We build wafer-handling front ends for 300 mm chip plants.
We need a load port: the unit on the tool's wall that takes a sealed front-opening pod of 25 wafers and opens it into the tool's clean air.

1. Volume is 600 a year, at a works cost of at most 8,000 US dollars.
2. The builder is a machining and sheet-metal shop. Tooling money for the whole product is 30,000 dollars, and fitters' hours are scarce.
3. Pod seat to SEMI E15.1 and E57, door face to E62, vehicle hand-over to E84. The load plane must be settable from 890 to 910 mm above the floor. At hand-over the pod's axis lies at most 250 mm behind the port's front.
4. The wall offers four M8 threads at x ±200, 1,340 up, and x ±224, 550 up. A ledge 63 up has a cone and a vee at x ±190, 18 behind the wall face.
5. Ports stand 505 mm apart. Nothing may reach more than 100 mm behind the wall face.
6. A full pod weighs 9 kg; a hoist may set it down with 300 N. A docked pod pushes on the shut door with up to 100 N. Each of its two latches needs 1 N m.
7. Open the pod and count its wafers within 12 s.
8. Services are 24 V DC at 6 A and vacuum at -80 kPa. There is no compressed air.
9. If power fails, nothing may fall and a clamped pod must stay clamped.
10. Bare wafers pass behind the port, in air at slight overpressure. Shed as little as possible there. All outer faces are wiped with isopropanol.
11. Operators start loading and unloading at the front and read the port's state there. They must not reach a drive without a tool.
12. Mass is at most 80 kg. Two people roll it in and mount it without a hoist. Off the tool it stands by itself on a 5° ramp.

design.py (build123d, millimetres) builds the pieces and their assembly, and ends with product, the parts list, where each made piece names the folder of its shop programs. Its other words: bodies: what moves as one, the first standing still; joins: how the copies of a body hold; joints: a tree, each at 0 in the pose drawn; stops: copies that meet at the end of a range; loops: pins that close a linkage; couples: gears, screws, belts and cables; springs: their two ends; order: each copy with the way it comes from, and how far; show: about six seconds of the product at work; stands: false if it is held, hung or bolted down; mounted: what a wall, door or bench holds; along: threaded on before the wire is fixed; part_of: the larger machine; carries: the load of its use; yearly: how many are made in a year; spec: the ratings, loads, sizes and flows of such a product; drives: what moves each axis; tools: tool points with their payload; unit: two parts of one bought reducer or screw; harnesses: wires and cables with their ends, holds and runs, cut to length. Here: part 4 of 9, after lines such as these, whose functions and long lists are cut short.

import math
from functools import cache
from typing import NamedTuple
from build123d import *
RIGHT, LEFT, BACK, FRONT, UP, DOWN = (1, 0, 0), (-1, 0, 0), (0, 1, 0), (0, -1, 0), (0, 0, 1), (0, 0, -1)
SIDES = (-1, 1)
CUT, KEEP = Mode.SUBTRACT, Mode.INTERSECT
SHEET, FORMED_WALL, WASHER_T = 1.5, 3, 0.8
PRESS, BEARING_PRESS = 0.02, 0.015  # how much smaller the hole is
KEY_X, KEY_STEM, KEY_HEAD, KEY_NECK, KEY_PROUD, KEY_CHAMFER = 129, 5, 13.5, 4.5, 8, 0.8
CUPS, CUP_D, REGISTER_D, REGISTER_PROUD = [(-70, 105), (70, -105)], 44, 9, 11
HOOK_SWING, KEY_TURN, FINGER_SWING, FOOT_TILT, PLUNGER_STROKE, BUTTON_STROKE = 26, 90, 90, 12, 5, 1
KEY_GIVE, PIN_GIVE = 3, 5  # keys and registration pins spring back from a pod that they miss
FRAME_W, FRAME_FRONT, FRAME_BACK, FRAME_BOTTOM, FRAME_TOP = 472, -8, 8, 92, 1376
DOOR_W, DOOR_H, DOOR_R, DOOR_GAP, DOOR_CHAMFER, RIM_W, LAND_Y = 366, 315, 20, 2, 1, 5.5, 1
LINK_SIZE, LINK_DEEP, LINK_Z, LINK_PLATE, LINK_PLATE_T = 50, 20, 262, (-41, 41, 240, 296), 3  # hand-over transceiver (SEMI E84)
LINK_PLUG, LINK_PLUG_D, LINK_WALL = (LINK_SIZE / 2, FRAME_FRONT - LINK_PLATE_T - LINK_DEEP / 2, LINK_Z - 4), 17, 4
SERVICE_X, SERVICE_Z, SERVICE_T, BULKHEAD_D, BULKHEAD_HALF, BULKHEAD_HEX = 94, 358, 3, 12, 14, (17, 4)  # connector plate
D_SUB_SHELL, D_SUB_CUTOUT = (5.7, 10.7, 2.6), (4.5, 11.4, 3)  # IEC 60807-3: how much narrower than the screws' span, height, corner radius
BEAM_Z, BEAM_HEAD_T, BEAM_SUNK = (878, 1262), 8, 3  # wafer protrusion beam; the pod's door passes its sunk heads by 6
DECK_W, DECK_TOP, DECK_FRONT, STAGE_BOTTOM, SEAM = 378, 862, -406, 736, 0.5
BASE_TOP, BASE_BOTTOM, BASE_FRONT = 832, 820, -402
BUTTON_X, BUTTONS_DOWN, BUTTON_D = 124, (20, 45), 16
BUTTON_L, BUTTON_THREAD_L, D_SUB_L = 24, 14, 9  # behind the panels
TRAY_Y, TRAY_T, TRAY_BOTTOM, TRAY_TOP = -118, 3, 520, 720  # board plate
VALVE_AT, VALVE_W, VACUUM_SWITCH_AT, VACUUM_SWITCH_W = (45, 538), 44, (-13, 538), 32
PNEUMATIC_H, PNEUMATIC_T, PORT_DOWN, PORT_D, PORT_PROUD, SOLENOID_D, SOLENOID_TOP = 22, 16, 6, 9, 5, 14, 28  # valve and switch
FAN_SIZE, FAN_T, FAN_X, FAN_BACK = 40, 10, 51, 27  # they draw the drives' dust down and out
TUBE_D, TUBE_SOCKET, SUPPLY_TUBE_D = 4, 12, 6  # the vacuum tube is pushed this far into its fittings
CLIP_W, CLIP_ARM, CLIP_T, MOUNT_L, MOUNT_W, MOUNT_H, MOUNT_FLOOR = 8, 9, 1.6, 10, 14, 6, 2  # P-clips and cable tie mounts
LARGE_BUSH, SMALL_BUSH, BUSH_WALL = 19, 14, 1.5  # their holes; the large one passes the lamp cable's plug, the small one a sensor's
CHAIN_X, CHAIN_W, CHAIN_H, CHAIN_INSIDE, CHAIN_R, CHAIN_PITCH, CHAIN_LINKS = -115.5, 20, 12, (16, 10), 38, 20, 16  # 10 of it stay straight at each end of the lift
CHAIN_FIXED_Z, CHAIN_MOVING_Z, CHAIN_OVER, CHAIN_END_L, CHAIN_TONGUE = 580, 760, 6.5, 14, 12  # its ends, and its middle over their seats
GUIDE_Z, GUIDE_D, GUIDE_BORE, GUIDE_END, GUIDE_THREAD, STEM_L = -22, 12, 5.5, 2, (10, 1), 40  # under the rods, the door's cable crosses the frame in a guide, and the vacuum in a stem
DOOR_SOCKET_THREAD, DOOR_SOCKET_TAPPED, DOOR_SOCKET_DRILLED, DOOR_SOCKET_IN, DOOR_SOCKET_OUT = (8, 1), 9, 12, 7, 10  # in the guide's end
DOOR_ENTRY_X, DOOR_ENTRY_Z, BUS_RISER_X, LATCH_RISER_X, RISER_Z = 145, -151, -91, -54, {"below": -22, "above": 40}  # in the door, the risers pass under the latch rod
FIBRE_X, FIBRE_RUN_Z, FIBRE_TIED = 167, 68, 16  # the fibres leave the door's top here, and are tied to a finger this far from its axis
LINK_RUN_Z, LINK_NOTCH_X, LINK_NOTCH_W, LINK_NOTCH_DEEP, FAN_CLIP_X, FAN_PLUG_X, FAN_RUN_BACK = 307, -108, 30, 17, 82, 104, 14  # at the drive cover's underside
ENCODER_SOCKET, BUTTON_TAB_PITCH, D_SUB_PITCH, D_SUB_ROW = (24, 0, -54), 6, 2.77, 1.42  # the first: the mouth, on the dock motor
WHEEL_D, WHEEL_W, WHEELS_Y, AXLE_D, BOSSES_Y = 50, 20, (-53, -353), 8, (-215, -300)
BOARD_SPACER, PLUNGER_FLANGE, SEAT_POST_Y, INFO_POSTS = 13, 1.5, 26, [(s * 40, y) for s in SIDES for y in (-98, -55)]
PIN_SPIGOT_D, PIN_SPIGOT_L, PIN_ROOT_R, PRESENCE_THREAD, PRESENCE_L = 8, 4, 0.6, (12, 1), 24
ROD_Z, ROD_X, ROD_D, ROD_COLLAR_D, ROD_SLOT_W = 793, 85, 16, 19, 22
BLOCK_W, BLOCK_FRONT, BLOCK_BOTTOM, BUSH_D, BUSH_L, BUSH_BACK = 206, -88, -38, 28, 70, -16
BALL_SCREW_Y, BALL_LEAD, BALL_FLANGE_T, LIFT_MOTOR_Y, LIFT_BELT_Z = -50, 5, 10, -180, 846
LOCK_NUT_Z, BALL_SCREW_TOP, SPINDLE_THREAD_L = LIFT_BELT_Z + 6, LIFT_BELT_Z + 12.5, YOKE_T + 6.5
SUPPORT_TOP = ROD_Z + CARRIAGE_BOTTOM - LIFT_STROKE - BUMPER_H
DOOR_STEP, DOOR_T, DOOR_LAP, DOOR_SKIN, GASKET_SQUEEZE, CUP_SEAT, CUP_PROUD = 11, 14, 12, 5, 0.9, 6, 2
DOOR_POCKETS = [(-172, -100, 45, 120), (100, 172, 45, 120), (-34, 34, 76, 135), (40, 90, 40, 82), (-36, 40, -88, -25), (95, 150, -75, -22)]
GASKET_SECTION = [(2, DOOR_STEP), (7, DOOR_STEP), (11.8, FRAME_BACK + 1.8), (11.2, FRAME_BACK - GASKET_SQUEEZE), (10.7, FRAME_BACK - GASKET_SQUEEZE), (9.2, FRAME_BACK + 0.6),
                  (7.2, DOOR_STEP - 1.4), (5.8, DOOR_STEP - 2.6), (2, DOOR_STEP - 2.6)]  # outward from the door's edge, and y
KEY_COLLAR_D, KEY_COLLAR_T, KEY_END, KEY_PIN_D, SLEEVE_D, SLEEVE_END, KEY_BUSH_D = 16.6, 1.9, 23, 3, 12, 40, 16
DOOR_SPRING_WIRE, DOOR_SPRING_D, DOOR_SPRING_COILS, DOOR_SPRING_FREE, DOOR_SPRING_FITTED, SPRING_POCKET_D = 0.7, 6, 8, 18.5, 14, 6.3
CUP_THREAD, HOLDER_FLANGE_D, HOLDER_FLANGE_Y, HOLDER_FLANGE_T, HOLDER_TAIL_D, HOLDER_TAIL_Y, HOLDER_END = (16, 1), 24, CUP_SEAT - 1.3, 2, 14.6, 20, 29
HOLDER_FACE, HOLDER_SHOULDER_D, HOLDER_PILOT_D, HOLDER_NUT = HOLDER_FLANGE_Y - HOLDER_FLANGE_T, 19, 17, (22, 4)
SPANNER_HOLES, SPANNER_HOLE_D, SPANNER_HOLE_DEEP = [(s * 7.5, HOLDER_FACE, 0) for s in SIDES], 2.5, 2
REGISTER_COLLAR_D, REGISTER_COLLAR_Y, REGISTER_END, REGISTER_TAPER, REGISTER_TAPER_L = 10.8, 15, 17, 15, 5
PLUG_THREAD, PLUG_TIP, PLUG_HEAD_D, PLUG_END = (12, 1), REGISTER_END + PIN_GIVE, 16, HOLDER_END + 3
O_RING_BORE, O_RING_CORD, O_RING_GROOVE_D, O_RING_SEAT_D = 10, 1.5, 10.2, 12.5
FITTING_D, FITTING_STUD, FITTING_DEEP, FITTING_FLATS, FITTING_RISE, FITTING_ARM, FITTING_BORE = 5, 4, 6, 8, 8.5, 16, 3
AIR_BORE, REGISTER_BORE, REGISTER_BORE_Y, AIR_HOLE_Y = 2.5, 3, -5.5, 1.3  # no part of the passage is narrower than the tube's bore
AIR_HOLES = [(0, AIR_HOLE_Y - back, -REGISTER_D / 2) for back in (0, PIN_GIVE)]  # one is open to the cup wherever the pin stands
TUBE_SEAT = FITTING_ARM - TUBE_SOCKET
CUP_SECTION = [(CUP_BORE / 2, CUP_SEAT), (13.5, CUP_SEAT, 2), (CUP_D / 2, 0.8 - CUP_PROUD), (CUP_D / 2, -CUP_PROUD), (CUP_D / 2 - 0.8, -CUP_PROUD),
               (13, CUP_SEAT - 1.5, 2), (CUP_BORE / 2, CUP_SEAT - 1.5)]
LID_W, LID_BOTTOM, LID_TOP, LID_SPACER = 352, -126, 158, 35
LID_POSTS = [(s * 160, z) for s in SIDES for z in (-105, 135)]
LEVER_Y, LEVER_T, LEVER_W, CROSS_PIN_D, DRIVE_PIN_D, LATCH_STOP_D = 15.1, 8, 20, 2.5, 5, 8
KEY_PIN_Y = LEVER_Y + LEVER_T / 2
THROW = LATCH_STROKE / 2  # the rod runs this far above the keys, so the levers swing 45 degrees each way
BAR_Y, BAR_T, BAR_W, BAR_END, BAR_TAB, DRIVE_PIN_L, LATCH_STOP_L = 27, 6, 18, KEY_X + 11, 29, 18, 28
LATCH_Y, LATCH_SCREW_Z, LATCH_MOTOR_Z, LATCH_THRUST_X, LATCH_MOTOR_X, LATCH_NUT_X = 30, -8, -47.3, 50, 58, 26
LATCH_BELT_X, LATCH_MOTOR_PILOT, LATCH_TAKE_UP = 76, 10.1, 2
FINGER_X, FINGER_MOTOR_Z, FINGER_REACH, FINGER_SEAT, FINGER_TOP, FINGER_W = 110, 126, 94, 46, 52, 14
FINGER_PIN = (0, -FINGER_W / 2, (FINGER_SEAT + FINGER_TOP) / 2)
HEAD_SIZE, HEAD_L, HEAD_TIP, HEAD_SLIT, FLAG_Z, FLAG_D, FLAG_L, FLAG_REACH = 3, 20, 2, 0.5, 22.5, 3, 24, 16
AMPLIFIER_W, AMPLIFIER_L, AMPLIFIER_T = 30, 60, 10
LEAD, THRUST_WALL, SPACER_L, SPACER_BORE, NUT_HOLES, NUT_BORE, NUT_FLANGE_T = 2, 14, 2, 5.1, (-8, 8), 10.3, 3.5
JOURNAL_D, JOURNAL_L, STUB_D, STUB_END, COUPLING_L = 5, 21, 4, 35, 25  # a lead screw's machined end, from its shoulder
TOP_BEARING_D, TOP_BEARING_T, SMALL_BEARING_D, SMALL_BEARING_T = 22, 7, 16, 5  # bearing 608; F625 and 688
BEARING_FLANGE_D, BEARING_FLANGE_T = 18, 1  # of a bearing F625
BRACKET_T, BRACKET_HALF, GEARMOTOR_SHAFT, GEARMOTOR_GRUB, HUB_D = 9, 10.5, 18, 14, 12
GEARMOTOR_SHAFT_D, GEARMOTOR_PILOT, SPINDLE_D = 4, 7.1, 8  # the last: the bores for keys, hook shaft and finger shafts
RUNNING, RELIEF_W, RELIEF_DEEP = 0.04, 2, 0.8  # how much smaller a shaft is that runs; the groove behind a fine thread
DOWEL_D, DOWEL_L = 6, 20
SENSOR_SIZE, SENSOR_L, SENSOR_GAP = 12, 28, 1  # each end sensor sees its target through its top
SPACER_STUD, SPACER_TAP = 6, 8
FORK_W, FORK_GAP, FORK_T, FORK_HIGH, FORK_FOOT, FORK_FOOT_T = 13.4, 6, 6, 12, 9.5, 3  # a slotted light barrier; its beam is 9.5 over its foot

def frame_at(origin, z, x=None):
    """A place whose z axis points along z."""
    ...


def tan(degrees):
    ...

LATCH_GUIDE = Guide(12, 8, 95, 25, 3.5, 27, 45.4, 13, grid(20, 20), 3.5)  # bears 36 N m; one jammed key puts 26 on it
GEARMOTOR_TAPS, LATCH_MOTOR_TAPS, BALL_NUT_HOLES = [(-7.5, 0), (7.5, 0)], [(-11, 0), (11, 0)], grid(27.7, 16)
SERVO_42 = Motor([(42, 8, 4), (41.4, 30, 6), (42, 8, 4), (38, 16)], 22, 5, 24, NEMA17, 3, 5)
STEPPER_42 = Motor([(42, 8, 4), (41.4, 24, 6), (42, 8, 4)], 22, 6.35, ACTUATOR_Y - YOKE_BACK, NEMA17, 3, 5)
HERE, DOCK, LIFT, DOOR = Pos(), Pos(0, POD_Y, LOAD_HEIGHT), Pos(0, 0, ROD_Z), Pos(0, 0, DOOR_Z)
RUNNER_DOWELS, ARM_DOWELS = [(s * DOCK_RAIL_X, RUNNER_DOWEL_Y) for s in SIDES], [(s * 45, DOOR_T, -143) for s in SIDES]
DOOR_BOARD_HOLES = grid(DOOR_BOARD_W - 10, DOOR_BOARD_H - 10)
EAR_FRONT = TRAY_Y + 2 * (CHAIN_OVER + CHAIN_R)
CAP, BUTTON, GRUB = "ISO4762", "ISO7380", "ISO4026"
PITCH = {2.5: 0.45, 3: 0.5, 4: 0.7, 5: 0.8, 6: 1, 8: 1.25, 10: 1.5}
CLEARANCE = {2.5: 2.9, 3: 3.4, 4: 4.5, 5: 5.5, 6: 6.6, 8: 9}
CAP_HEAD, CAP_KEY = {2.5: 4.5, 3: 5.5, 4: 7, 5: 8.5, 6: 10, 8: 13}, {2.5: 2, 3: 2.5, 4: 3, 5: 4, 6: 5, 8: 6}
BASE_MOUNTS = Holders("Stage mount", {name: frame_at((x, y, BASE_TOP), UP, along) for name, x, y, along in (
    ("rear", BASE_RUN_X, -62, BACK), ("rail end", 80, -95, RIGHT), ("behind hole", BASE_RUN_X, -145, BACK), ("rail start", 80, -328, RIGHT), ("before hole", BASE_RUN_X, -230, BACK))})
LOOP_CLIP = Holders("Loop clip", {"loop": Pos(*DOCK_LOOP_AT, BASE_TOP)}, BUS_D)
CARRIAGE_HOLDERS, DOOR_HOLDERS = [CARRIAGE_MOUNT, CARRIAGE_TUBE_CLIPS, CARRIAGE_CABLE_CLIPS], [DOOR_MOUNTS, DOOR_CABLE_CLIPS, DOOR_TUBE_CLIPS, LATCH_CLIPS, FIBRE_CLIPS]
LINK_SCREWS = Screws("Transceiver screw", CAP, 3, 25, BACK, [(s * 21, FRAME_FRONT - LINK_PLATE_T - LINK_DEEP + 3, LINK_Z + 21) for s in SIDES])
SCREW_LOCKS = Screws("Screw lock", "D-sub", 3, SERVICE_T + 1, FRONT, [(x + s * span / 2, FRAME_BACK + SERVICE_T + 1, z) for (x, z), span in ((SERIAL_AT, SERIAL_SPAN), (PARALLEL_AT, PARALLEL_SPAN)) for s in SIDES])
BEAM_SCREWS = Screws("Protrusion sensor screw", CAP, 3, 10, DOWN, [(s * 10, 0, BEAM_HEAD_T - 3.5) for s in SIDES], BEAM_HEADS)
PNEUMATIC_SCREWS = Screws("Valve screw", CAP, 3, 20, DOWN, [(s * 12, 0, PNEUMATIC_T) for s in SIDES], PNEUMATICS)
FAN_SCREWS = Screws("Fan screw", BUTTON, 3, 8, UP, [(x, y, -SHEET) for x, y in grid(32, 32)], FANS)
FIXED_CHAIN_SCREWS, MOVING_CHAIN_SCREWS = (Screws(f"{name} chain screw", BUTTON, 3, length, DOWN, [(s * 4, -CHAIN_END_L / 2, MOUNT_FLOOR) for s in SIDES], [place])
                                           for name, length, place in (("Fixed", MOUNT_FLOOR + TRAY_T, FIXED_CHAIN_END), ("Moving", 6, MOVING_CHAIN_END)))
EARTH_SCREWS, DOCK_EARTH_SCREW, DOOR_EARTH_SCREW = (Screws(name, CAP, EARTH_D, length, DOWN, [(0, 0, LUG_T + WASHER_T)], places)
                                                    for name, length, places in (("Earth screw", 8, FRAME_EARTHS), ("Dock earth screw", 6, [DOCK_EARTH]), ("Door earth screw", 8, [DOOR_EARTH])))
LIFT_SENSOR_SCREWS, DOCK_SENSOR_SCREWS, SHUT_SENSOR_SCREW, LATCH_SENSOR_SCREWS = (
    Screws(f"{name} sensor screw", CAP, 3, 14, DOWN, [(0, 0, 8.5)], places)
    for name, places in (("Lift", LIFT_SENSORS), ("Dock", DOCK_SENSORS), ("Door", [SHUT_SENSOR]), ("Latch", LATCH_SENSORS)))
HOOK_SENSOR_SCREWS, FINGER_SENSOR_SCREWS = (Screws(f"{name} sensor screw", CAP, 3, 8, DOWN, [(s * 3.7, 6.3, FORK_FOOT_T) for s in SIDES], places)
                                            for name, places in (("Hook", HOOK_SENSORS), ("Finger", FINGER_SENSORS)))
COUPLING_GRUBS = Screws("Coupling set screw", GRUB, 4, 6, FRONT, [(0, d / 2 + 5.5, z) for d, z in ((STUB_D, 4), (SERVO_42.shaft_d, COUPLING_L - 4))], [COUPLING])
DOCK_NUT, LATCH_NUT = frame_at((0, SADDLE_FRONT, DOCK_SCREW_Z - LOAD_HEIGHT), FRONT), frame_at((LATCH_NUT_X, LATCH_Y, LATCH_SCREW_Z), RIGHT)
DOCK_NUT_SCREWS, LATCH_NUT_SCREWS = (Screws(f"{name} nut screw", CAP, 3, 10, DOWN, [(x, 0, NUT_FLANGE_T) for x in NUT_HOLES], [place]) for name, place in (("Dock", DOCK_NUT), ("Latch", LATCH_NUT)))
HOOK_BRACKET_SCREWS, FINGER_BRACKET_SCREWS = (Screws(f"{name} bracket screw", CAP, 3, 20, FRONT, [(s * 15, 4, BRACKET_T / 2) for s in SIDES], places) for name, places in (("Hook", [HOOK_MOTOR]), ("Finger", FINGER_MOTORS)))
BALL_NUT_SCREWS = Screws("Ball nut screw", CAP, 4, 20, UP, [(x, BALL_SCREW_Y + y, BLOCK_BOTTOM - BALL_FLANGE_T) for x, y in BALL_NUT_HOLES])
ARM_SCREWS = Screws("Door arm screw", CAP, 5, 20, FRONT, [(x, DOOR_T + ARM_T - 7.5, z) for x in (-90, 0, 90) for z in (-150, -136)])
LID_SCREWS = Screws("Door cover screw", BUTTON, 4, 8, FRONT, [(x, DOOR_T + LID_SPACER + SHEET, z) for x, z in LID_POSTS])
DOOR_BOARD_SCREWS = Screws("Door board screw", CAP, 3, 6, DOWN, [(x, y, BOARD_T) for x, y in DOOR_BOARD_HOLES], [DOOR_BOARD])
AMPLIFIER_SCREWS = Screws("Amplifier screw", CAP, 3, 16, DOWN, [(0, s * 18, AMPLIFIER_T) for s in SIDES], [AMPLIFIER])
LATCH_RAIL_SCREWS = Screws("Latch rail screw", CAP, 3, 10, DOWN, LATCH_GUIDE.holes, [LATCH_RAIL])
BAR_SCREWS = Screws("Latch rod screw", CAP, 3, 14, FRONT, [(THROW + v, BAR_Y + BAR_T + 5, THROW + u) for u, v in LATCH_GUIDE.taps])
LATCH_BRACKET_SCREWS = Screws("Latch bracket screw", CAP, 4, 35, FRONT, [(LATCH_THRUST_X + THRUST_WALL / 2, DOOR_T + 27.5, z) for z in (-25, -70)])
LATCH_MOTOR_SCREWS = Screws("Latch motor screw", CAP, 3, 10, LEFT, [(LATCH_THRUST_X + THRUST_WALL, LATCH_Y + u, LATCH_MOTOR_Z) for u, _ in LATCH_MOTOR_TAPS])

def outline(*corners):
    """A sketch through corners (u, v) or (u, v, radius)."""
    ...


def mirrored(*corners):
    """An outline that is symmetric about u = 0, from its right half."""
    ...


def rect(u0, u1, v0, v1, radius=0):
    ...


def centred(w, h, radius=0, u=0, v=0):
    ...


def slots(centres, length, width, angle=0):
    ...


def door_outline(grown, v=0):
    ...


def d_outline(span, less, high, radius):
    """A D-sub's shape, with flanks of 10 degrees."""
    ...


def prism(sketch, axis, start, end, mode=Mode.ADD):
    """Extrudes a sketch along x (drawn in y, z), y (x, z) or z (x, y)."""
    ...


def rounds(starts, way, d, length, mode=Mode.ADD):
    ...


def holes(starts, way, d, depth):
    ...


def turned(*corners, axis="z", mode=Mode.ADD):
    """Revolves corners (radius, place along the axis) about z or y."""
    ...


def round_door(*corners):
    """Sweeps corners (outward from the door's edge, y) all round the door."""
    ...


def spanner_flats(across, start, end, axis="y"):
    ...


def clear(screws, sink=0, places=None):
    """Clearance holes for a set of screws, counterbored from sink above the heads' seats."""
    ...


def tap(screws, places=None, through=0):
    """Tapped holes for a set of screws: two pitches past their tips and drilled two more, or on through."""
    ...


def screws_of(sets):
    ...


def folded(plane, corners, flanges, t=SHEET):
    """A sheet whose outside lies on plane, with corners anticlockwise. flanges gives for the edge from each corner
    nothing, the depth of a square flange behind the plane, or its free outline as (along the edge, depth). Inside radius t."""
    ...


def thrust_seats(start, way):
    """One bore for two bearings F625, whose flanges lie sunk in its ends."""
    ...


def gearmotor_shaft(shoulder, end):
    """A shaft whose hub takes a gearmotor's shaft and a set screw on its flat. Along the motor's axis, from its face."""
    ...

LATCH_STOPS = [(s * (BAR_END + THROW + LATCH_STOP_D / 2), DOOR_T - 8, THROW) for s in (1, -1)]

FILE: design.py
def make_door_plate():
    """SEMI E62 port door."""
    with BuildPart() as piece:
        prism(door_outline(0), "y", 0, DOOR_STEP)
        chamfer(piece.faces().sort_by(Axis.Y)[0].edges(), DOOR_CHAMFER)
        prism(door_outline(DOOR_LAP), "y", DOOR_STEP, DOOR_T)
        for pocket in DOOR_POCKETS:
            prism(rect(*pocket, 9), "y", DOOR_SKIN, DOOR_T, CUT)
        holes([(s * KEY_X, 0, 0) for s in SIDES], BACK, KEY_COLLAR_D + 0.4, 2.5)
        holes([(s * KEY_X, 0, 0) for s in SIDES], BACK, KEY_BUSH_D - PRESS, DOOR_T)
        holes([(x, 0, z) for x, z in CUPS], BACK, CUP_D + 3, CUP_SEAT)
        holes([(x, 0, z) for x, z in CUPS], BACK, HOLDER_PILOT_D, DOOR_T)
        holes(ARM_DOWELS, FRONT, DOWEL_D - PRESS, DOOR_T - DOOR_SKIN)
        holes(LATCH_STOPS, BACK, LATCH_STOP_D - PRESS, 8)
        tap(LID_SCREWS._replace(length=SPACER_STUD, seats=[(x, DOOR_T, z) for x, z in LID_POSTS]))
        tap(DOOR_BOARD_SCREWS._replace(seats=[(x, y, -BOARD_SPACER) for x, y in DOOR_BOARD_HOLES]))
        for screws in (ARM_SCREWS, LATCH_RAIL_SCREWS, LATCH_BRACKET_SCREWS, LATCH_SENSOR_SCREWS, FINGER_BRACKET_SCREWS, FINGER_SENSOR_SCREWS, AMPLIFIER_SCREWS, DOOR_EARTH_SCREW, *screws_of(DOOR_HOLDERS)):
            tap(screws)
    return piece.part


def make_door_gasket():
    """A beaded lip, drawn free. The frame's back presses it from 3.9 to 3, with about 20 N in all, and the tool's overpressure holds it there."""
    with BuildPart() as piece:
        round_door(*GASKET_SECTION)
    return piece.part


def make_door_cover():
    half = LID_W / 2
    with BuildPart() as piece:
        folded(Plane((0, DOOR_T + LID_SPACER + SHEET, 0), LEFT, BACK), [(-half, LID_BOTTOM), (half, LID_BOTTOM), (half, LID_TOP), (-half, LID_TOP)], [LID_SPACER + SHEET - SEAM] * 4)
        prism(slots([(s * FINGER_X, DOOR_T) for s in SIDES], 2 * BRACKET_HALF + 14, 14, 90), "z", LID_TOP - SHEET, LID_TOP, CUT)  # fingers
        prism(slots([(s * FIBRE_X, DOOR_T) for s in SIDES], 14, 8, 90), "z", LID_TOP - SHEET, LID_TOP, CUT)  # mapping heads' fibres
        prism(slots([(s * DOOR_ENTRY_X, DOOR_T) for s in SIDES], 32, 20, 90), "z", LID_BOTTOM, LID_BOTTOM + SHEET, CUT)  # lines
        clear(LID_SCREWS)
    return piece.part


def make_latch_key():
    """SEMI E62 T key, about its lever. The lever's cross pin turns it by the slot, and ends its sprung travel."""
    r, stem, slot = (SPINDLE_D - RUNNING) / 2, (KEY_STEM - RUNNING) / 2, KEY_PIN_D + 0.05
    with BuildPart() as piece:
        prism(slots([(0, 0)], KEY_HEAD, KEY_STEM, 90 + KEY_TURN / 2), "y", -KEY_PROUD, -KEY_NECK)
        chamfer(piece.faces().sort_by(Axis.Y)[0].edges(), KEY_CHAMFER)
        turned((0, -KEY_NECK), (stem, -KEY_NECK), (stem, 0), (r, 0), (r, KEY_END - 0.4), (r - 0.4, KEY_END), (0, KEY_END), axis="y")
        prism(slots([(KEY_PIN_Y - KEY_GIVE / 2, 0)], KEY_PIN_D + KEY_GIVE, slot), "x", -SPINDLE_D, SPINDLE_D, CUT)
    return piece.part


def make_key_sleeve():
    """Turns in the door's bush, between its collar and the lever, and holds the key and its spring."""
    r = (SLEEVE_D - RUNNING) / 2
    with BuildPart() as piece:
        turned((0, 0), (KEY_COLLAR_D / 2, 0), (KEY_COLLAR_D / 2, KEY_COLLAR_T), (r, KEY_COLLAR_T), (r, SLEEVE_END - 1), (r - 1, SLEEVE_END), (0, SLEEVE_END), axis="y")
        holes([(0, 0, 0)], BACK, SPINDLE_D, KEY_END + KEY_GIVE + 1)
        holes([(0, 0, 0)], BACK, SPRING_POCKET_D, KEY_END + DOOR_SPRING_FITTED)
        holes([(-SLEEVE_D / 2, KEY_PIN_Y, 0)], RIGHT, KEY_PIN_D - PRESS, SLEEVE_D)
    return piece.part


def make_key_lever():
    half, near, far = LEVER_W / 2, THROW - 0.5, THROW * math.sqrt(2) + 0.5
    with BuildPart() as piece:
        prism(mirrored((half, -half, 8), (half, 5, 10), (6, far + 6, 5.5)), "y", LEVER_Y, LEVER_Y + LEVER_T)
        prism(slots([(0, (near + far) / 2)], far - near + DRIVE_PIN_D + 0.05, DRIVE_PIN_D + 0.05, 90), "y", LEVER_Y, LEVER_Y + LEVER_T, CUT)
        holes([(0, LEVER_Y, 0)], BACK, SLEEVE_D, LEVER_T)
        holes([(-half, KEY_PIN_Y, 0)], RIGHT, KEY_PIN_D, LEVER_W)
    return piece.part


def make_latch_rod():
    """About the middle of its guide block. At each end of the stroke its tab stands over a sensor's top."""
    half, pad, tab = BAR_W / 2, LATCH_GUIDE.block_w / 2 + 0.5, SENSOR_SIZE / 2
    with BuildPart() as piece:
        prism(mirrored((15, -pad, 2), (15, -half, 2.5), (BAR_END, -half, 2), (BAR_END, half, 2), (15, half, 2.5), (15, pad, 2), (tab, pad, 2.5), (tab, BAR_TAB, 1)), "y", BAR_Y, BAR_Y + BAR_T)
        holes([(s * KEY_X, BAR_Y, 0) for s in SIDES], BACK, DRIVE_PIN_D - PRESS, BAR_T)
        clear(BAR_SCREWS, places=[Pos(-THROW, 0, -THROW)])
    return piece.part


def make_latch_nut_block():
    left, right, low, neck = THROW - 14, THROW + 14, LATCH_SCREW_Z - 11, THROW - 14.5
    with BuildPart() as piece:
        prism(rect(left, LATCH_NUT_X, low, neck), "y", LATCH_Y - 13, LATCH_Y + 13)
        prism(rect(left, right, neck, THROW + 14), "y", BAR_Y + BAR_T, BAR_SCREWS.seats[0][1])
        holes([LATCH_NUT.position], LEFT, NUT_BORE, LATCH_NUT_X - left)
        tap(LATCH_NUT_SCREWS)
        clear(BAR_SCREWS)
    return piece.part


def make_latch_bracket():
    """Holds the lead screw's bearings. The motor slides in slots to tension the belt."""
    back, far = LATCH_Y + 16, LATCH_THRUST_X + THRUST_WALL
    with BuildPart() as piece:
        prism(rect(LATCH_THRUST_X, far, LATCH_MOTOR_Z - 29, LATCH_SCREW_Z + 12), "y", DOOR_T, back)
        prism(rect(LATCH_THRUST_X, LATCH_MOTOR_X, LATCH_MOTOR_Z - 15.5, LATCH_MOTOR_Z + 15.5), "y", DOOR_T, back, CUT)
        thrust_seats((LATCH_THRUST_X, LATCH_Y, LATCH_SCREW_Z), RIGHT)
        for centres, d in (([(LATCH_Y, LATCH_MOTOR_Z)], LATCH_MOTOR_PILOT), ([seat[1:] for seat in LATCH_MOTOR_SCREWS.seats], CLEARANCE[LATCH_MOTOR_SCREWS.d])):
            prism(slots(centres, d + LATCH_TAKE_UP, d, 90), "x", LATCH_MOTOR_X, far, CUT)
        clear(LATCH_BRACKET_SCREWS, 5)
    return piece.part


def make_cup_holder():
    """Its pilot lies in a reamed hole, and a nut draws its shoulder onto the door, which leaves the cup squeezed 0.2 under the flange. The registration pin slides in its bore."""
    rim, shoulder, pilot, stud, tail, groove = HOLDER_FLANGE_D / 2, HOLDER_SHOULDER_D / 2, (HOLDER_PILOT_D - RUNNING) / 2, CUP_THREAD[0] / 2, HOLDER_TAIL_D / 2, DOOR_T - RELIEF_W
    size, pitch = PLUG_THREAD
    with BuildPart() as piece:
        turned((0, HOLDER_FACE), (rim, HOLDER_FACE), (rim, HOLDER_FLANGE_Y), (shoulder, HOLDER_FLANGE_Y), (shoulder, CUP_SEAT), (pilot, CUP_SEAT), (pilot, groove), (stud - RELIEF_DEEP, groove),
               (stud - RELIEF_DEEP, DOOR_T), (stud, DOOR_T), (stud, HOLDER_TAIL_Y - stud + tail), (tail, HOLDER_TAIL_Y), (tail, HOLDER_END), (0, HOLDER_END), axis="y")
        holes(SPANNER_HOLES, BACK, SPANNER_HOLE_D, SPANNER_HOLE_DEEP)
        for d, floor in ((REGISTER_D, HOLDER_FACE), (size - pitch, REGISTER_COLLAR_Y), (size, PLUG_TIP - 2 * pitch), (O_RING_SEAT_D, HOLDER_END - RELIEF_W)):
            holes([(0, HOLDER_END, 0)], FRONT, d, HOLDER_END - floor)
    return piece.part


def make_registration_pin():
    """SEMI E62. Its spring holds its collar on the holder's step, and its taper centres the pod's door; the vacuum comes through its bore and cross holes."""
    r, collar = (REGISTER_D - RUNNING) / 2, REGISTER_COLLAR_D / 2
    with BuildPart() as piece:
        turned((0, -REGISTER_PROUD), (r - REGISTER_TAPER_L * tan(REGISTER_TAPER), -REGISTER_PROUD, 2), (r, REGISTER_TAPER_L - REGISTER_PROUD), (r, REGISTER_COLLAR_Y),
               (collar, REGISTER_COLLAR_Y), (collar, REGISTER_END), (0, REGISTER_END), axis="y")
        holes([(0, PLUG_TIP, 0)], FRONT, SPRING_POCKET_D, DOOR_SPRING_FITTED)
        holes([(0, REGISTER_END, 0)], FRONT, REGISTER_BORE, REGISTER_END - REGISTER_BORE_Y)
        holes(AIR_HOLES, UP, AIR_BORE, REGISTER_D)
    return piece.part


def make_holder_plug():
    """Shuts the cup holder on an O-ring, seats the spring, and takes the vacuum fitting."""
    stud, neck, head, groove = PLUG_THREAD[0] / 2, O_RING_GROOVE_D / 2, PLUG_HEAD_D / 2, HOLDER_END - RELIEF_W
    with BuildPart() as piece:
        turned((0, PLUG_TIP), (stud - 0.7, PLUG_TIP), (stud, PLUG_TIP + 0.7), (stud, groove), (neck, groove), (neck, HOLDER_END), (head, HOLDER_END), (head, PLUG_END), (0, PLUG_END), axis="y")
        spanner_flats(14, HOLDER_END, PLUG_END)
        for d, depth in ((FITTING_D, FITTING_DEEP), (FITTING_D - PITCH[FITTING_D], FITTING_DEEP + 2 * PITCH[FITTING_D]), (AIR_BORE, PLUG_END - PLUG_TIP)):
            holes([(0, PLUG_END, 0)], FRONT, d, depth)
    return piece.part


def make_door_spring():
    """Behind each key and pin: 8 N as fitted, 17 N with the pin pushed home."""
    return ring(DOOR_SPRING_D, DOOR_SPRING_D - 2 * DOOR_SPRING_WIRE, DOOR_SPRING_FITTED)


def make_suction_cup():
    with BuildPart() as piece:
        turned(*CUP_SECTION, axis="y")
    return piece.part


def make_finger_shaft():
    """Pinned to the finger. Its flag breaks a light barrier while the finger is parked."""
    with BuildPart() as piece:
        gearmotor_shaft(FINGER_SEAT, FINGER_TOP)
        holes([(-HUB_D / 2, 0, FLAG_Z)], RIGHT, FLAG_D - PRESS, HUB_D)
        holes([FINGER_PIN], BACK, CROSS_PIN_D - PRESS, FINGER_W)
    return piece.part


def make_finger():
    """Swings one end of the mapping beam into the pod. The head and its fibre are potted in the groove, so that nothing stands out toward the wafers."""
    half, tip = FINGER_W / 2, FINGER_REACH - 3
    with BuildPart() as piece:
        prism(outline((-half, -half, 5), (8, -half), (tip, -4, 1), (tip, 4, 1), (8, half), (-half, half, 5)), "z", FINGER_SEAT, FINGER_TOP)
        prism(slots([(tip, 0)], 2 * (tip - 10), HEAD_SIZE + 0.1), "z", FINGER_TOP - HEAD_SIZE, FINGER_TOP, CUT)
        holes([(0, 0, 0)], UP, SPINDLE_D, FINGER_TOP)
        holes([FINGER_PIN], BACK, CROSS_PIN_D, FINGER_W)
    return piece.part


# Bought parts, to their catalogue sizes

def ring(d, bore, length):
    with BuildPart() as piece:
        turned((bore / 2, 0), (d / 2, 0), (d / 2, length), (bore / 2, length))
    return piece.part


def hexagon(flats, start, end, mode=Mode.ADD):
    with BuildSketch(mode=Mode.PRIVATE) as sketch:
        RegularPolygon(flats / 2, 6, major_radius=False)
    prism(sketch.sketch, "z", start, end, mode)


@cache
def make_screw(kind, d, length):
    r = d / 2
    head, key = {CAP: ([(CAP_HEAD[d] / 2, 0), (CAP_HEAD[d] / 2, 0.9 * d), (0.45 * CAP_HEAD[d], d), (0, d)], CAP_KEY[d]),
                 BUTTON: ([(0.95 * d, 0), (0.95 * d, 0.1 * d), (0.5 * d, 0.55 * d, 0.6 * d), (0, 0.55 * d)], 0.62 * d),
                 GRUB: ([(0, 0)], r)}[kind]
    with BuildPart() as piece:
        turned((0, -length), (0.77 * r, -length), (r, 0.12 * d - length), (r, 0), *head)
        hexagon(key, head[-1][1] - 0.4 * d, head[-1][1], CUT)
    return piece.part


def make_nut(d, flats, high):
    with BuildPart() as piece:
        hexagon(flats, 0, high)
        holes([(0, 0, 0)], UP, d, high)
    return piece.part


def make_lock_nut(size):
    """Its set screw presses a brass pad on the shaft's thread."""
    d, _, width, high = size
    with BuildPart() as piece:
        prism(centred(width, width, width / 5), "z", 0, high)
        holes([(0, 0, 0)], UP, d, high)
        holes([(width / 2, 0, high / 2)], LEFT, high / 2, 0.5)
    return piece.part


def make_spindle_nut():
    with BuildPart() as piece:
        add(make_nut(4, 7, 3.2))
        turned((2, 3.2), (3.3, 3.2), (2.8, 5), (2, 5))  # nylon insert
    return piece.part


def make_screw_lock():
    """Holds a D-sub socket, and takes the 4-40 screw of its plug."""
    with BuildPart() as piece:
        hexagon(4.75, 0, 5)
        rounds([(0, 0, 0)], DOWN, SCREW_LOCKS.d, SCREW_LOCKS.length)
        holes([(0, 0, 5)], DOWN, 2.8, 4)
    return piece.part


@cache
def make_dowel(d, length):
    with BuildPart() as piece:
        rounds([(0, 0, 0)], UP, d, length)
        chamfer(piece.edges().filter_by(GeomType.CIRCLE), d / 10)
    return piece.part


def make_hex_spacer(d, flats, length):
    with BuildPart() as piece:
        hexagon(flats, 0, length)
        rounds([(0, 0, 0)], DOWN, d, SPACER_STUD)
        holes([(0, 0, length)], DOWN, d, SPACER_TAP)
    return piece.part


def make_bearing_spacer():
    return ring(8, SPACER_BORE, SPACER_L)


def rail_section(guide, play=0):
    half, top, groove = guide.rail_w / 2 + play, guide.rail_h + play, guide.rail_h - 2.5
    return mirrored((half, 0), (half, groove - 1), (half - 1, groove), (half, groove + 1), (half, top))


def make_rail(guide):
    with BuildPart() as piece:
        prism(rail_section(guide), "y", -guide.length / 2, guide.length / 2)
        holes(guide.holes, DOWN, 3.5, guide.rail_h)
        holes(guide.holes, UP, 6, guide.rail_h)
    return piece.part


def make_guide_block(guide):
    with BuildPart() as piece:
        for less, short in ((0, 7), (0.4, 1.5), (0.9, 0)):  # steel body, ball returns, wipers
            prism(rect(less - guide.block_w / 2, guide.block_w / 2 - less, guide.rail_w / 3 - 1, guide.high - less, 0.5), "y", short - guide.block_l / 2, guide.block_l / 2 - short)
        prism(rail_section(guide, 0.04), "y", -guide.block_l / 2, guide.block_l / 2, CUT)
        holes([(x, y, guide.high) for x, y in guide.taps], DOWN, 3, guide.tap_depth)
    return piece.part


def make_motor_case(motor, bore=8):
    """The mounting face is z = 0, the body below it."""
    top = 0
    with BuildPart() as piece:
        for width, length, *corners in motor.sections:
            half, short = width / 2, width / 2 - sum(corners)
            if corners:
                prism(mirrored((short, -half), (half, -short), (half, short), (short, half)), "z", top - length, top)
            else:
                rounds([(0, 0, top)], DOWN, width, length)
            top -= length
        chamfer(piece.faces().sort_by(Axis.Z)[0].edges(), 0.8)
        rounds([(0, 0, 0)], UP, motor.pilot, 1.6)
        holes([(0, 0, -bore)], UP, motor.shaft_d + 0.06, bore + 2)
        holes([(x, y, 0) for x, y in motor.taps], DOWN, motor.tap_d, motor.tap_depth)
    return piece.part


def make_dock_motor():
    """Its encoder has a JST PH socket."""
    mouth, y, z = ENCODER_SOCKET
    with BuildPart() as piece:
        add(make_motor_case(SERVO_42))
        prism(centred(11.4, 6.1, u=y, v=z), "x", mouth - 7, mouth)
        prism(centred(10, 4.7, u=y, v=z), "x", mouth - 4.6, mouth, CUT)
    return piece.part


def flat(d, start, end):
    """A flat 0.5 deep for a set screw, on the +y side of a shaft along z."""
    prism(rect(-d, d, d / 2 - 0.5, d), "z", start, end, CUT)


def make_motor_shaft(motor):
    with BuildPart() as piece:
        rounds([(0, 0, motor.shaft_l)], DOWN, motor.shaft_d, motor.shaft_l + 7.95)
        flat(motor.shaft_d, motor.shaft_l / 3, motor.shaft_l)
    return piece.part


def make_actuator_spindle():
    """Runs through the stepper's rotor nut; its M4 end is fast in the yoke."""
    with BuildPart() as piece:
        rounds([(0, 0, -12)], UP, STEPPER_42.shaft_d, STEPPER_42.shaft_l + 12)
        rounds([(0, 0, STEPPER_42.shaft_l)], UP, 4, SPINDLE_THREAD_L)
    return piece.part


def make_flanged_ring():
    r, flange = SMALL_BEARING_D / 2, BEARING_FLANGE_D / 2
    with BuildPart() as piece:
        turned((4.4, 0), (flange, 0), (flange, BEARING_FLANGE_T), (r, BEARING_FLANGE_T), (r, SMALL_BEARING_T), (4.4, SMALL_BEARING_T))
    return piece.part


def make_lead_screw():
    """Tr8x2, from its shoulder. A nut on the journal's end clamps the bearings; the stub takes the drive."""
    with BuildPart() as piece:
        turned((0, -96), (3, -96), (4, -95), (4, 0), (JOURNAL_D / 2, 0), (JOURNAL_D / 2, JOURNAL_L - 0.5), (STUB_D / 2, JOURNAL_L), (STUB_D / 2, STUB_END), (0, STUB_END))
        flat(STUB_D, JOURNAL_L + 1, STUB_END)
    return piece.part


def make_coupling():
    middle = COUPLING_L / 2
    with BuildPart() as piece:
        add(ring(19, STUB_D, COUPLING_L))
        holes([(0, 0, middle)], UP, SERVO_42.shaft_d, middle)
        for k in range(-2, 2):
            prism(centred(20, 20, u=(-1) ** k * 5), "z", middle + 2 * k + 0.75, middle + 2 * k + 1.25, CUT)
        holes([(0, 0, z) for _, _, z in COUPLING_GRUBS.seats], BACK, COUPLING_GRUBS.d, 10)
    return piece.part


def make_lead_nut():
    with BuildPart() as piece:
        turned((4.03, -11.5), (5.1, -11.5), (5.1, 0), (11, 0), (11, NUT_FLANGE_T), (4.03, NUT_FLANGE_T))
        holes([(x, 0, 0) for x in NUT_HOLES], UP, CLEARANCE[DOCK_NUT_SCREWS.d], NUT_FLANGE_T)
    return piece.part


def make_ball_screw():
    """12 x 5, from its upper shoulder."""
    low, belt, top = (z - BASE_TOP + TOP_BEARING_T for z in (SUPPORT_TOP, LIFT_BELT_Z, BALL_SCREW_TOP))
    with BuildPart() as piece:
        turned((0, low - 7), (4, low - 7), (4, low + 2), (6, low + 2), (6, 0), (4, 0), (4, top), (0, top))
        flat(8, belt - 3.5, belt + 3.5)
    return piece.part


def make_ball_nut():
    with BuildPart() as piece:
        turned((6.03, -BALL_FLANGE_T), (20, -BALL_FLANGE_T), (20, 0), (12, 0), (12, 21), (6.03, 21))
        prism(centred(40, 30), "z", -BALL_FLANGE_T, 21, KEEP)
        holes([(x, y, 0) for x, y in BALL_NUT_HOLES], DOWN, CLEARANCE[BALL_NUT_SCREWS.d], BALL_FLANGE_T)
        rounds([(0, -15, -5)], FRONT, 6, 3)  # grease nipple
        rounds([(0, -18, -5)], FRONT, 3.5, 5)
    return piece.part


def make_ball_bush():
    """The bore is that of the cage, behind the balls."""
    return ring(BUSH_D, ROD_D + RUNNING, BUSH_L)


def make_pulley(belt, large, bore, hub_d, hub, grub):
    """About the belt's middle, the hub below."""
    r, half = belt.pulleys[large] / 2, belt.width / 2 + 0.5
    with BuildPart() as piece:
        turned((bore / 2, -hub), (hub_d / 2, -hub), (hub_d / 2, -half - 1), (r + 2.5, -half - 1), (r + 2.5, -half), (r, -half), (r, half), (r + 2.5, half), (r + 2.5, half + 1), (bore / 2, half + 1))
        with PolarLocations(r, belt.teeth[large]):
            Cylinder(belt.groove / 2, 2 * half, mode=CUT)
        holes([(0, 0, grub.seats[0][2])], BACK, grub.d, r + 3)
    return piece.part


def make_belt(belt, span):
    """Its back, from the small pulley at the origin to the large one along +y, without the teeth."""
    lean = math.asin((belt.pulleys[1] - belt.pulleys[0]) / 2 / span)
    with BuildPart() as piece:
        with BuildSketch():
            for grown, mode in ((belt.thick, Mode.ADD), (0, CUT)):
                small, large = (d / 2 + grown for d in belt.pulleys)
                (x0, y0), (x1, y1) = ((r * math.cos(lean), y - r * math.sin(lean)) for r, y in ((small, 0), (large, span)))
                with BuildLine():
                    Line((x0, y0), (x1, y1))
                    ThreePointArc((x1, y1), (0, span + large), (-x1, y1))
                    Line((-x1, y1), (-x0, y0))
                    ThreePointArc((-x0, y0), (0, -small), (x0, y0))
                make_face(mode=mode)
        extrude(amount=belt.width / 2, both=True)
    return piece.part


def make_key_bush():
    bore, r, front = SLEEVE_D / 2, KEY_BUSH_D / 2, KEY_COLLAR_T + 0.1
    with BuildPart() as piece:
        turned((bore, front), (r, front), (r, DOOR_T), (r + 2, DOOR_T), (r + 2, DOOR_T + 1), (bore, DOOR_T + 1), axis="y")
    return piece.part


def make_o_ring():
    with BuildPart() as piece:
        Torus((O_RING_BORE + O_RING_CORD) / 2, O_RING_CORD / 2)
    return piece.part


def make_edge_grommet():
    """Lines the drive cover's notch."""
    with BuildPart() as piece:
        for grown, low, high, mode in ((2, -SHEET - 1, 1, Mode.ADD), (3, -SHEET, 0, CUT), (0, -SHEET, 0, Mode.ADD), (-1, -SHEET - 1, 1, CUT)):
            prism(centred(LINK_NOTCH_W + 2 * grown, 2 * (LINK_NOTCH_DEEP + grown), 6 + grown), "z", low, high, mode)
        split(bisect_by=Plane.XZ.offset(1))
    return piece.part


def make_wheel():
    with BuildPart() as piece:
        turned((AXLE_D / 2 + 0.05, -WHEEL_W / 2), (WHEEL_D / 2, -WHEEL_W / 2, 4), (WHEEL_D / 2, WHEEL_W / 2, 4), (AXLE_D / 2 + 0.05, WHEEL_W / 2))
    return piece.part


def make_lamp():
    with BuildPart() as piece:
        turned((0, 0), (5.5, 0), (5.5, 2), (5, 2), (5, 13.5, 4.8), (0, 13.5))
    return piece.part


def make_transceiver():
    back = FRAME_FRONT - LINK_PLATE_T
    face = back - LINK_DEEP
    with BuildPart() as piece:
        prism(centred(LINK_SIZE, LINK_SIZE, 2, v=LINK_Z), "y", face, back)
        chamfer(piece.faces().sort_by(Axis.Y)[0].edges(), 1)
        prism(centred(32, 28, 1, v=LINK_Z + 7), "y", face, face + 0.5, CUT)  # lamp field
        prism(centred(36, 11, 4, v=LINK_Z - 16), "y", face, face + 0.5, CUT)  # optical window
        for x, seat, z in LINK_SCREWS.seats:
            prism(centred(12, 12, 3.5, x + math.copysign(2.5, x), z + 2.5), "y", face, seat, CUT)
        holes([LINK_PLUG], LEFT, 8, LINK_WALL)
        holes([Vector(LINK_PLUG) + Vector(LEFT) * LINK_WALL], LEFT, 10, 2)
        clear(LINK_SCREWS)
    return piece.part


def make_transceiver_plug():
    tip = -LINK_WALL - 1.5
    with BuildPart() as piece:
        turned((0, 0), (3.2, 0), (3.2, tip), (3.7, tip), (4.35, -LINK_WALL), (4, -LINK_WALL), (4, 0), (LINK_PLUG_D / 2, 0), (LINK_PLUG_D / 2, 1.5, 1), (0, 1.5))
        for size in ((1.5, 10), (10, 1.5)):  # four barbed legs
            prism(centred(*size), "z", tip, 0, CUT)
    return piece.part


def make_button_body():
    with BuildPart() as piece:
        turned((0, -BUTTON_L), (7, -BUTTON_L), (7, -BUTTON_THREAD_L), (BUTTON_D / 2, -BUTTON_THREAD_L), (BUTTON_D / 2, 0), (9.75, 0), (9.75, 2, 0.6), (8.55, 2), (8.55, 0.6), (4.03, 0.6), (4.03, -8), (0, -8))
        for s in SIDES:  # tabs 2.8 x 0.5
            prism(centred(2.8, 0.5, v=s * BUTTON_TAB_PITCH / 2), "z", -BUTTON_L - 7, -BUTTON_L)
    return piece.part


def make_button_cap():
    with BuildPart() as piece:
        turned((0, -6), (4, -6), (4, 0.6 + BUTTON_STROKE), (8.5, 0.6 + BUTTON_STROKE), (8.5, 3, 0.8), (0, 3))
    return piece.part


def make_end_sensor():
    with BuildPart() as piece:
        prism(centred(SENSOR_SIZE, SENSOR_L, 1), "z", 0, SENSOR_SIZE)
        clear(LIFT_SENSOR_SCREWS, 4, [HERE])
    return piece.part

def make_fork_sensor():
    with BuildPart() as piece:
        prism(rect(-FORK_W / 2, FORK_W / 2, 0, FORK_FOOT, 1), "z", 0, FORK_FOOT_T)
        prism(mirrored((FORK_W / 2, 0), (FORK_W / 2, FORK_HIGH, 1), (FORK_GAP / 2, FORK_HIGH), (FORK_GAP / 2, FORK_FOOT_T)), "y", -FORK_T / 2, FORK_T / 2)
        clear(HOOK_SENSOR_SCREWS, places=[HERE])
    return piece.part


def make_mapping_head():
    """About its beam, which leaves along +y by a slit that is thinner than a wafer."""
    with BuildPart() as piece:
        prism(centred(HEAD_SIZE, HEAD_SIZE), "x", HEAD_TIP - HEAD_L, HEAD_TIP)
        prism(centred(2, HEAD_SLIT), "y", HEAD_SIZE / 2 - 0.4, HEAD_SIZE / 2, CUT)
    return piece.part


def make_fibre_amplifier():
    with BuildPart() as piece:
        prism(centred(AMPLIFIER_W, AMPLIFIER_L, 2), "z", 0, AMPLIFIER_T)
        prism(centred(10, 22, 1), "z", AMPLIFIER_T - 0.5, AMPLIFIER_T, CUT)  # display of the threshold
        clear(AMPLIFIER_SCREWS, places=[HERE])
    return piece.part


def make_protrusion_sensor():
    with BuildPart() as piece:
        prism(centred(30, 14, 1), "z", 0, BEAM_HEAD_T)
        rounds([(0, 7, 5)], BACK, 3, 1)
        clear(BEAM_SCREWS, 4, [HERE])
    return piece.part


def make_presence_sensor():
    with BuildPart() as piece:
        turned((0, -PRESENCE_L), (PRESENCE_THREAD[0] / 2, -PRESENCE_L), (PRESENCE_THREAD[0] / 2, 0), (8, 0), (8, SHEET + 0.7, 0.5), (0, SHEET + 0.7))
    return piece.part


def make_pneumatic_block(width):
    """A valve or a switch with a push-in port at each end."""
    ports = [(s * (width / 2 + PORT_PROUD), -PORT_DOWN, PNEUMATIC_T / 2) for s in SIDES]
    with BuildPart() as piece:
        prism(centred(width, PNEUMATIC_H, 1.5), "z", 0, PNEUMATIC_T)
        rounds(ports[:1], RIGHT, PORT_D, width + 2 * PORT_PROUD)
        holes(ports[:1], RIGHT, FITTING_BORE, width + 2 * PORT_PROUD)
        for port, way in zip(ports, (RIGHT, LEFT)):
            holes([port], way, TUBE_D, TUBE_SOCKET)
        clear(PNEUMATIC_SCREWS, places=[HERE])
    return piece.part


def make_vacuum_valve():
    with BuildPart() as piece:
        add(make_pneumatic_block(VALVE_W))
        turned((0, PNEUMATIC_T), (SOLENOID_D / 2, PNEUMATIC_T), (SOLENOID_D / 2, SOLENOID_TOP, 1), (0, SOLENOID_TOP))
        rounds([(0, -PNEUMATIC_H / 2, PNEUMATIC_T / 2)], FRONT, 8, 9)  # filter of the vent, which frees the pod's door
    return piece.part


def make_vacuum_switch():
    with BuildPart() as piece:
        add(make_pneumatic_block(VACUUM_SWITCH_W))
        prism(centred(15, 10, 1, v=3), "z", PNEUMATIC_T - 0.5, PNEUMATIC_T, CUT)  # display
    return piece.part


def fitting_body(high, bored):
    """A hexagon on a hollow M5 stud."""
    rounds([(0, 0, 0)], DOWN, FITTING_D, FITTING_STUD)
    hexagon(FITTING_FLATS, 0, high)
    holes([(0, 0, bored)], DOWN, AIR_BORE, bored + FITTING_STUD)


def make_fitting(*ways):
    """A push-in elbow or tee."""
    with BuildPart() as piece:
        for way in ways:
            rounds([(0, 0, FITTING_RISE)], way, 7.5, FITTING_ARM)
        fitting_body(FITTING_RISE + 4.5, FITTING_RISE + 2)
        for way in ways:
            holes([(0, 0, FITTING_RISE)], way, FITTING_BORE, FITTING_ARM)
            holes([(way[0] * TUBE_SEAT, 0, FITTING_RISE)], way, TUBE_D, TUBE_SOCKET)
    return piece.part


def make_door_socket():
    """IEC 61076-2-104, M8."""
    with BuildPart() as piece:
        rounds([(0, 0, 0)], DOWN, DOOR_SOCKET_THREAD[0], DOOR_SOCKET_IN)
        hexagon(11, 0, 3)
        rounds([(0, 0, 0)], UP, 10, DOOR_SOCKET_OUT)
        holes([(0, 0, DOOR_SOCKET_OUT)], DOWN, 8, 7)
    return piece.part


def make_air_stem():
    with BuildPart() as piece:
        fitting_body(STEM_L, STEM_L)
        holes([(0, 0, STEM_L)], DOWN, FITTING_D, FITTING_DEEP)
    return piece.part


def bulkhead():
    rounds([(0, 0, -BULKHEAD_HALF)], UP, BULKHEAD_D, 2 * BULKHEAD_HALF)
    hexagon(BULKHEAD_HEX[0], 0, BULKHEAD_HEX[1])


def make_power_socket():
    with BuildPart() as piece:
        bulkhead()
        holes([(0, 0, BULKHEAD_HALF)], DOWN, 9, 9)
        with Locations((0, 0, BULKHEAD_HALF - 6)), PolarLocations(2.5, 3):
            Cylinder(0.75, 8)
    return piece.part


def make_vacuum_bulkhead():
    with BuildPart() as piece:
        bulkhead()
        turned((0, BULKHEAD_HALF), (4, BULKHEAD_HALF), (4, BULKHEAD_HALF + 1.5), (5.5, BULKHEAD_HALF + 1.5), (5.5, BULKHEAD_HALF + 2.5), (0, BULKHEAD_HALF + 2.5))  # release ring
        for d, start, depth in ((TUBE_D, -BULKHEAD_HALF, TUBE_SOCKET), (FITTING_BORE, -BULKHEAD_HALF, 2 * BULKHEAD_HALF), (SUPPLY_TUBE_D, BULKHEAD_HALF - TUBE_SOCKET, 2 * TUBE_SOCKET)):
            holes([(0, 0, start)], UP, d, depth)
    return piece.part


def make_d_sub(span, poles):
    with BuildPart() as piece:
        prism(centred(span + 6, 12.5, 1), "z", 0, 1)
        prism(mirrored((span / 2 - 5.5, -4, 2), (span / 2 - 4, 4, 2)), "z", 1, 7)
        prism(d_outline(span, *D_SUB_SHELL), "z", -D_SUB_L, 0)
        holes([(s * span / 2, 0, 0) for s in SIDES], UP, 3.2, 1)
        for s in SIDES:
            with Locations((0, s * D_SUB_ROW, 7)), GridLocations(D_SUB_PITCH, 0, (poles + s) // 2, 1):
                Hole(0.55, 4)
    return piece.part


def make_fan():
    with BuildPart() as piece:
        prism(centred(FAN_SIZE, FAN_SIZE, 3), "z", 0, FAN_T)
        holes([(0, 0, 0)], UP, FAN_SIZE - 2, FAN_T)
        rounds([(0, 0, 0)], UP, 20, FAN_T - 0.5)
        for size in ((FAN_SIZE, 2), (2, FAN_SIZE)):
            prism(centred(*size), "z", 0, 1.5)
        with Locations((0, 0, 5.7)), PolarLocations(13, 7):
            Box(9.5, 8.5, 0.7, rotation=(45, 0, 0))
        holes([(x, y, 0) for x, y, _ in FAN_SCREWS.seats], UP, FAN_SCREWS.d, FAN_T)
    return piece.part


def make_energy_chain():
    length, fixed, moving = CHAIN_LINKS * CHAIN_PITCH, TRAY_Y + CHAIN_OVER, EAR_FRONT - CHAIN_OVER
    bend = (length - math.pi * CHAIN_R + CHAIN_FIXED_Z + CHAIN_MOVING_Z) / 2
    with BuildPart() as piece:
        with BuildLine(Plane.YZ.offset(CHAIN_X)) as way:
            Line((fixed, CHAIN_FIXED_Z), (fixed, bend))
            ThreePointArc((fixed, bend), (fixed + CHAIN_R, bend + CHAIN_R), (moving, bend))
            Line((moving, bend), (moving, CHAIN_MOVING_Z))
        with BuildSketch(Plane((CHAIN_X, fixed, CHAIN_FIXED_Z))):
            Rectangle(CHAIN_W, CHAIN_H)
            Rectangle(*CHAIN_INSIDE, mode=CUT)
        sweep()
        with Locations(*[frame_at(way.wire() @ (k / CHAIN_LINKS), way.wire() % (k / CHAIN_LINKS), RIGHT) for k in range(1, CHAIN_LINKS)]):
            Box(CHAIN_INSIDE[0], CHAIN_H + 2, CHAIN_PITCH / 2, mode=CUT)  # between the crossbars
            Cylinder(2, CHAIN_W, rotation=(0, 90, 0), mode=CUT)  # pivots
    return piece.part


def make_chain_end():
    """From the chain's last link. The lines are tied to its tongue."""
    half, tip = CHAIN_W / 2, -CHAIN_END_L - CHAIN_TONGUE
    with BuildPart() as piece:
        prism(mirrored((half, 0), (half, CHAIN_OVER + CHAIN_H / 2), (CHAIN_INSIDE[0] / 2, CHAIN_OVER + CHAIN_H / 2), (CHAIN_INSIDE[0] / 2, MOUNT_FLOOR)), "y", -CHAIN_END_L, 0)
        prism(mirrored((6, tip, 1), (6, tip + 3), (3, tip + 3), (3, 2 - CHAIN_END_L)), "z", 1.5, 2.7)
        clear(FIXED_CHAIN_SCREWS, places=[HERE])
    return piece.part


@cache
def make_clip(d):
    """Closed on its line."""
    half, high = CLIP_W / 2, (d + CLIP_T) / 2
    with BuildPart() as piece:
        rounds([(0, -half, high)], BACK, 2 * high, CLIP_W)
        prism(outline((0, -half), (CLIP_ARM + half, -half, 3), (CLIP_ARM + half, half, 3), (0, half)), "z", 0, CLIP_T)
        holes([(0, -half, high)], BACK, d, CLIP_W)
        clear(LOOP_CLIP.screws, places=[HERE])
    return piece.part


@cache
def make_tie_mount():
    with BuildPart() as piece:
        prism(mirrored((MOUNT_W / 2, 0), (MOUNT_W / 2, MOUNT_FLOOR), (4.5, MOUNT_H, 1)), "x", -MOUNT_L / 2, MOUNT_L / 2)
        prism(centred(4, MOUNT_W), "z", MOUNT_H - 2.3, MOUNT_H - 1, CUT)  # the tie passes over the screw's head
        clear(BASE_MOUNTS.screws, MOUNT_H, [HERE])
    return piece.part


def make_fan_clip():
    with BuildPart() as piece:
        rounds([(0, -CLIP_W / 2, CLIP_T + 1)], BACK, 2 + CLIP_T, CLIP_W)
        prism(centred(14, 14, 2), "z", 0, CLIP_T)
        holes([(0, -CLIP_W / 2, CLIP_T + 1)], BACK, 1.9, CLIP_W)
    return piece.part


def make_wire_bush(hole, length):
    r, bore = hole / 2 + 0.1, hole / 2 - BUSH_WALL
    with BuildPart() as piece:
        turned((bore, -length, 0.9), (r, -length, 0.5), (r, 0), (r + BUSH_WALL, 0), (r + BUSH_WALL, 1), (bore, 1, 0.9))
    return piece.part


def at(places, piece, datum=HERE):
    return [datum * place * piece for place in places]
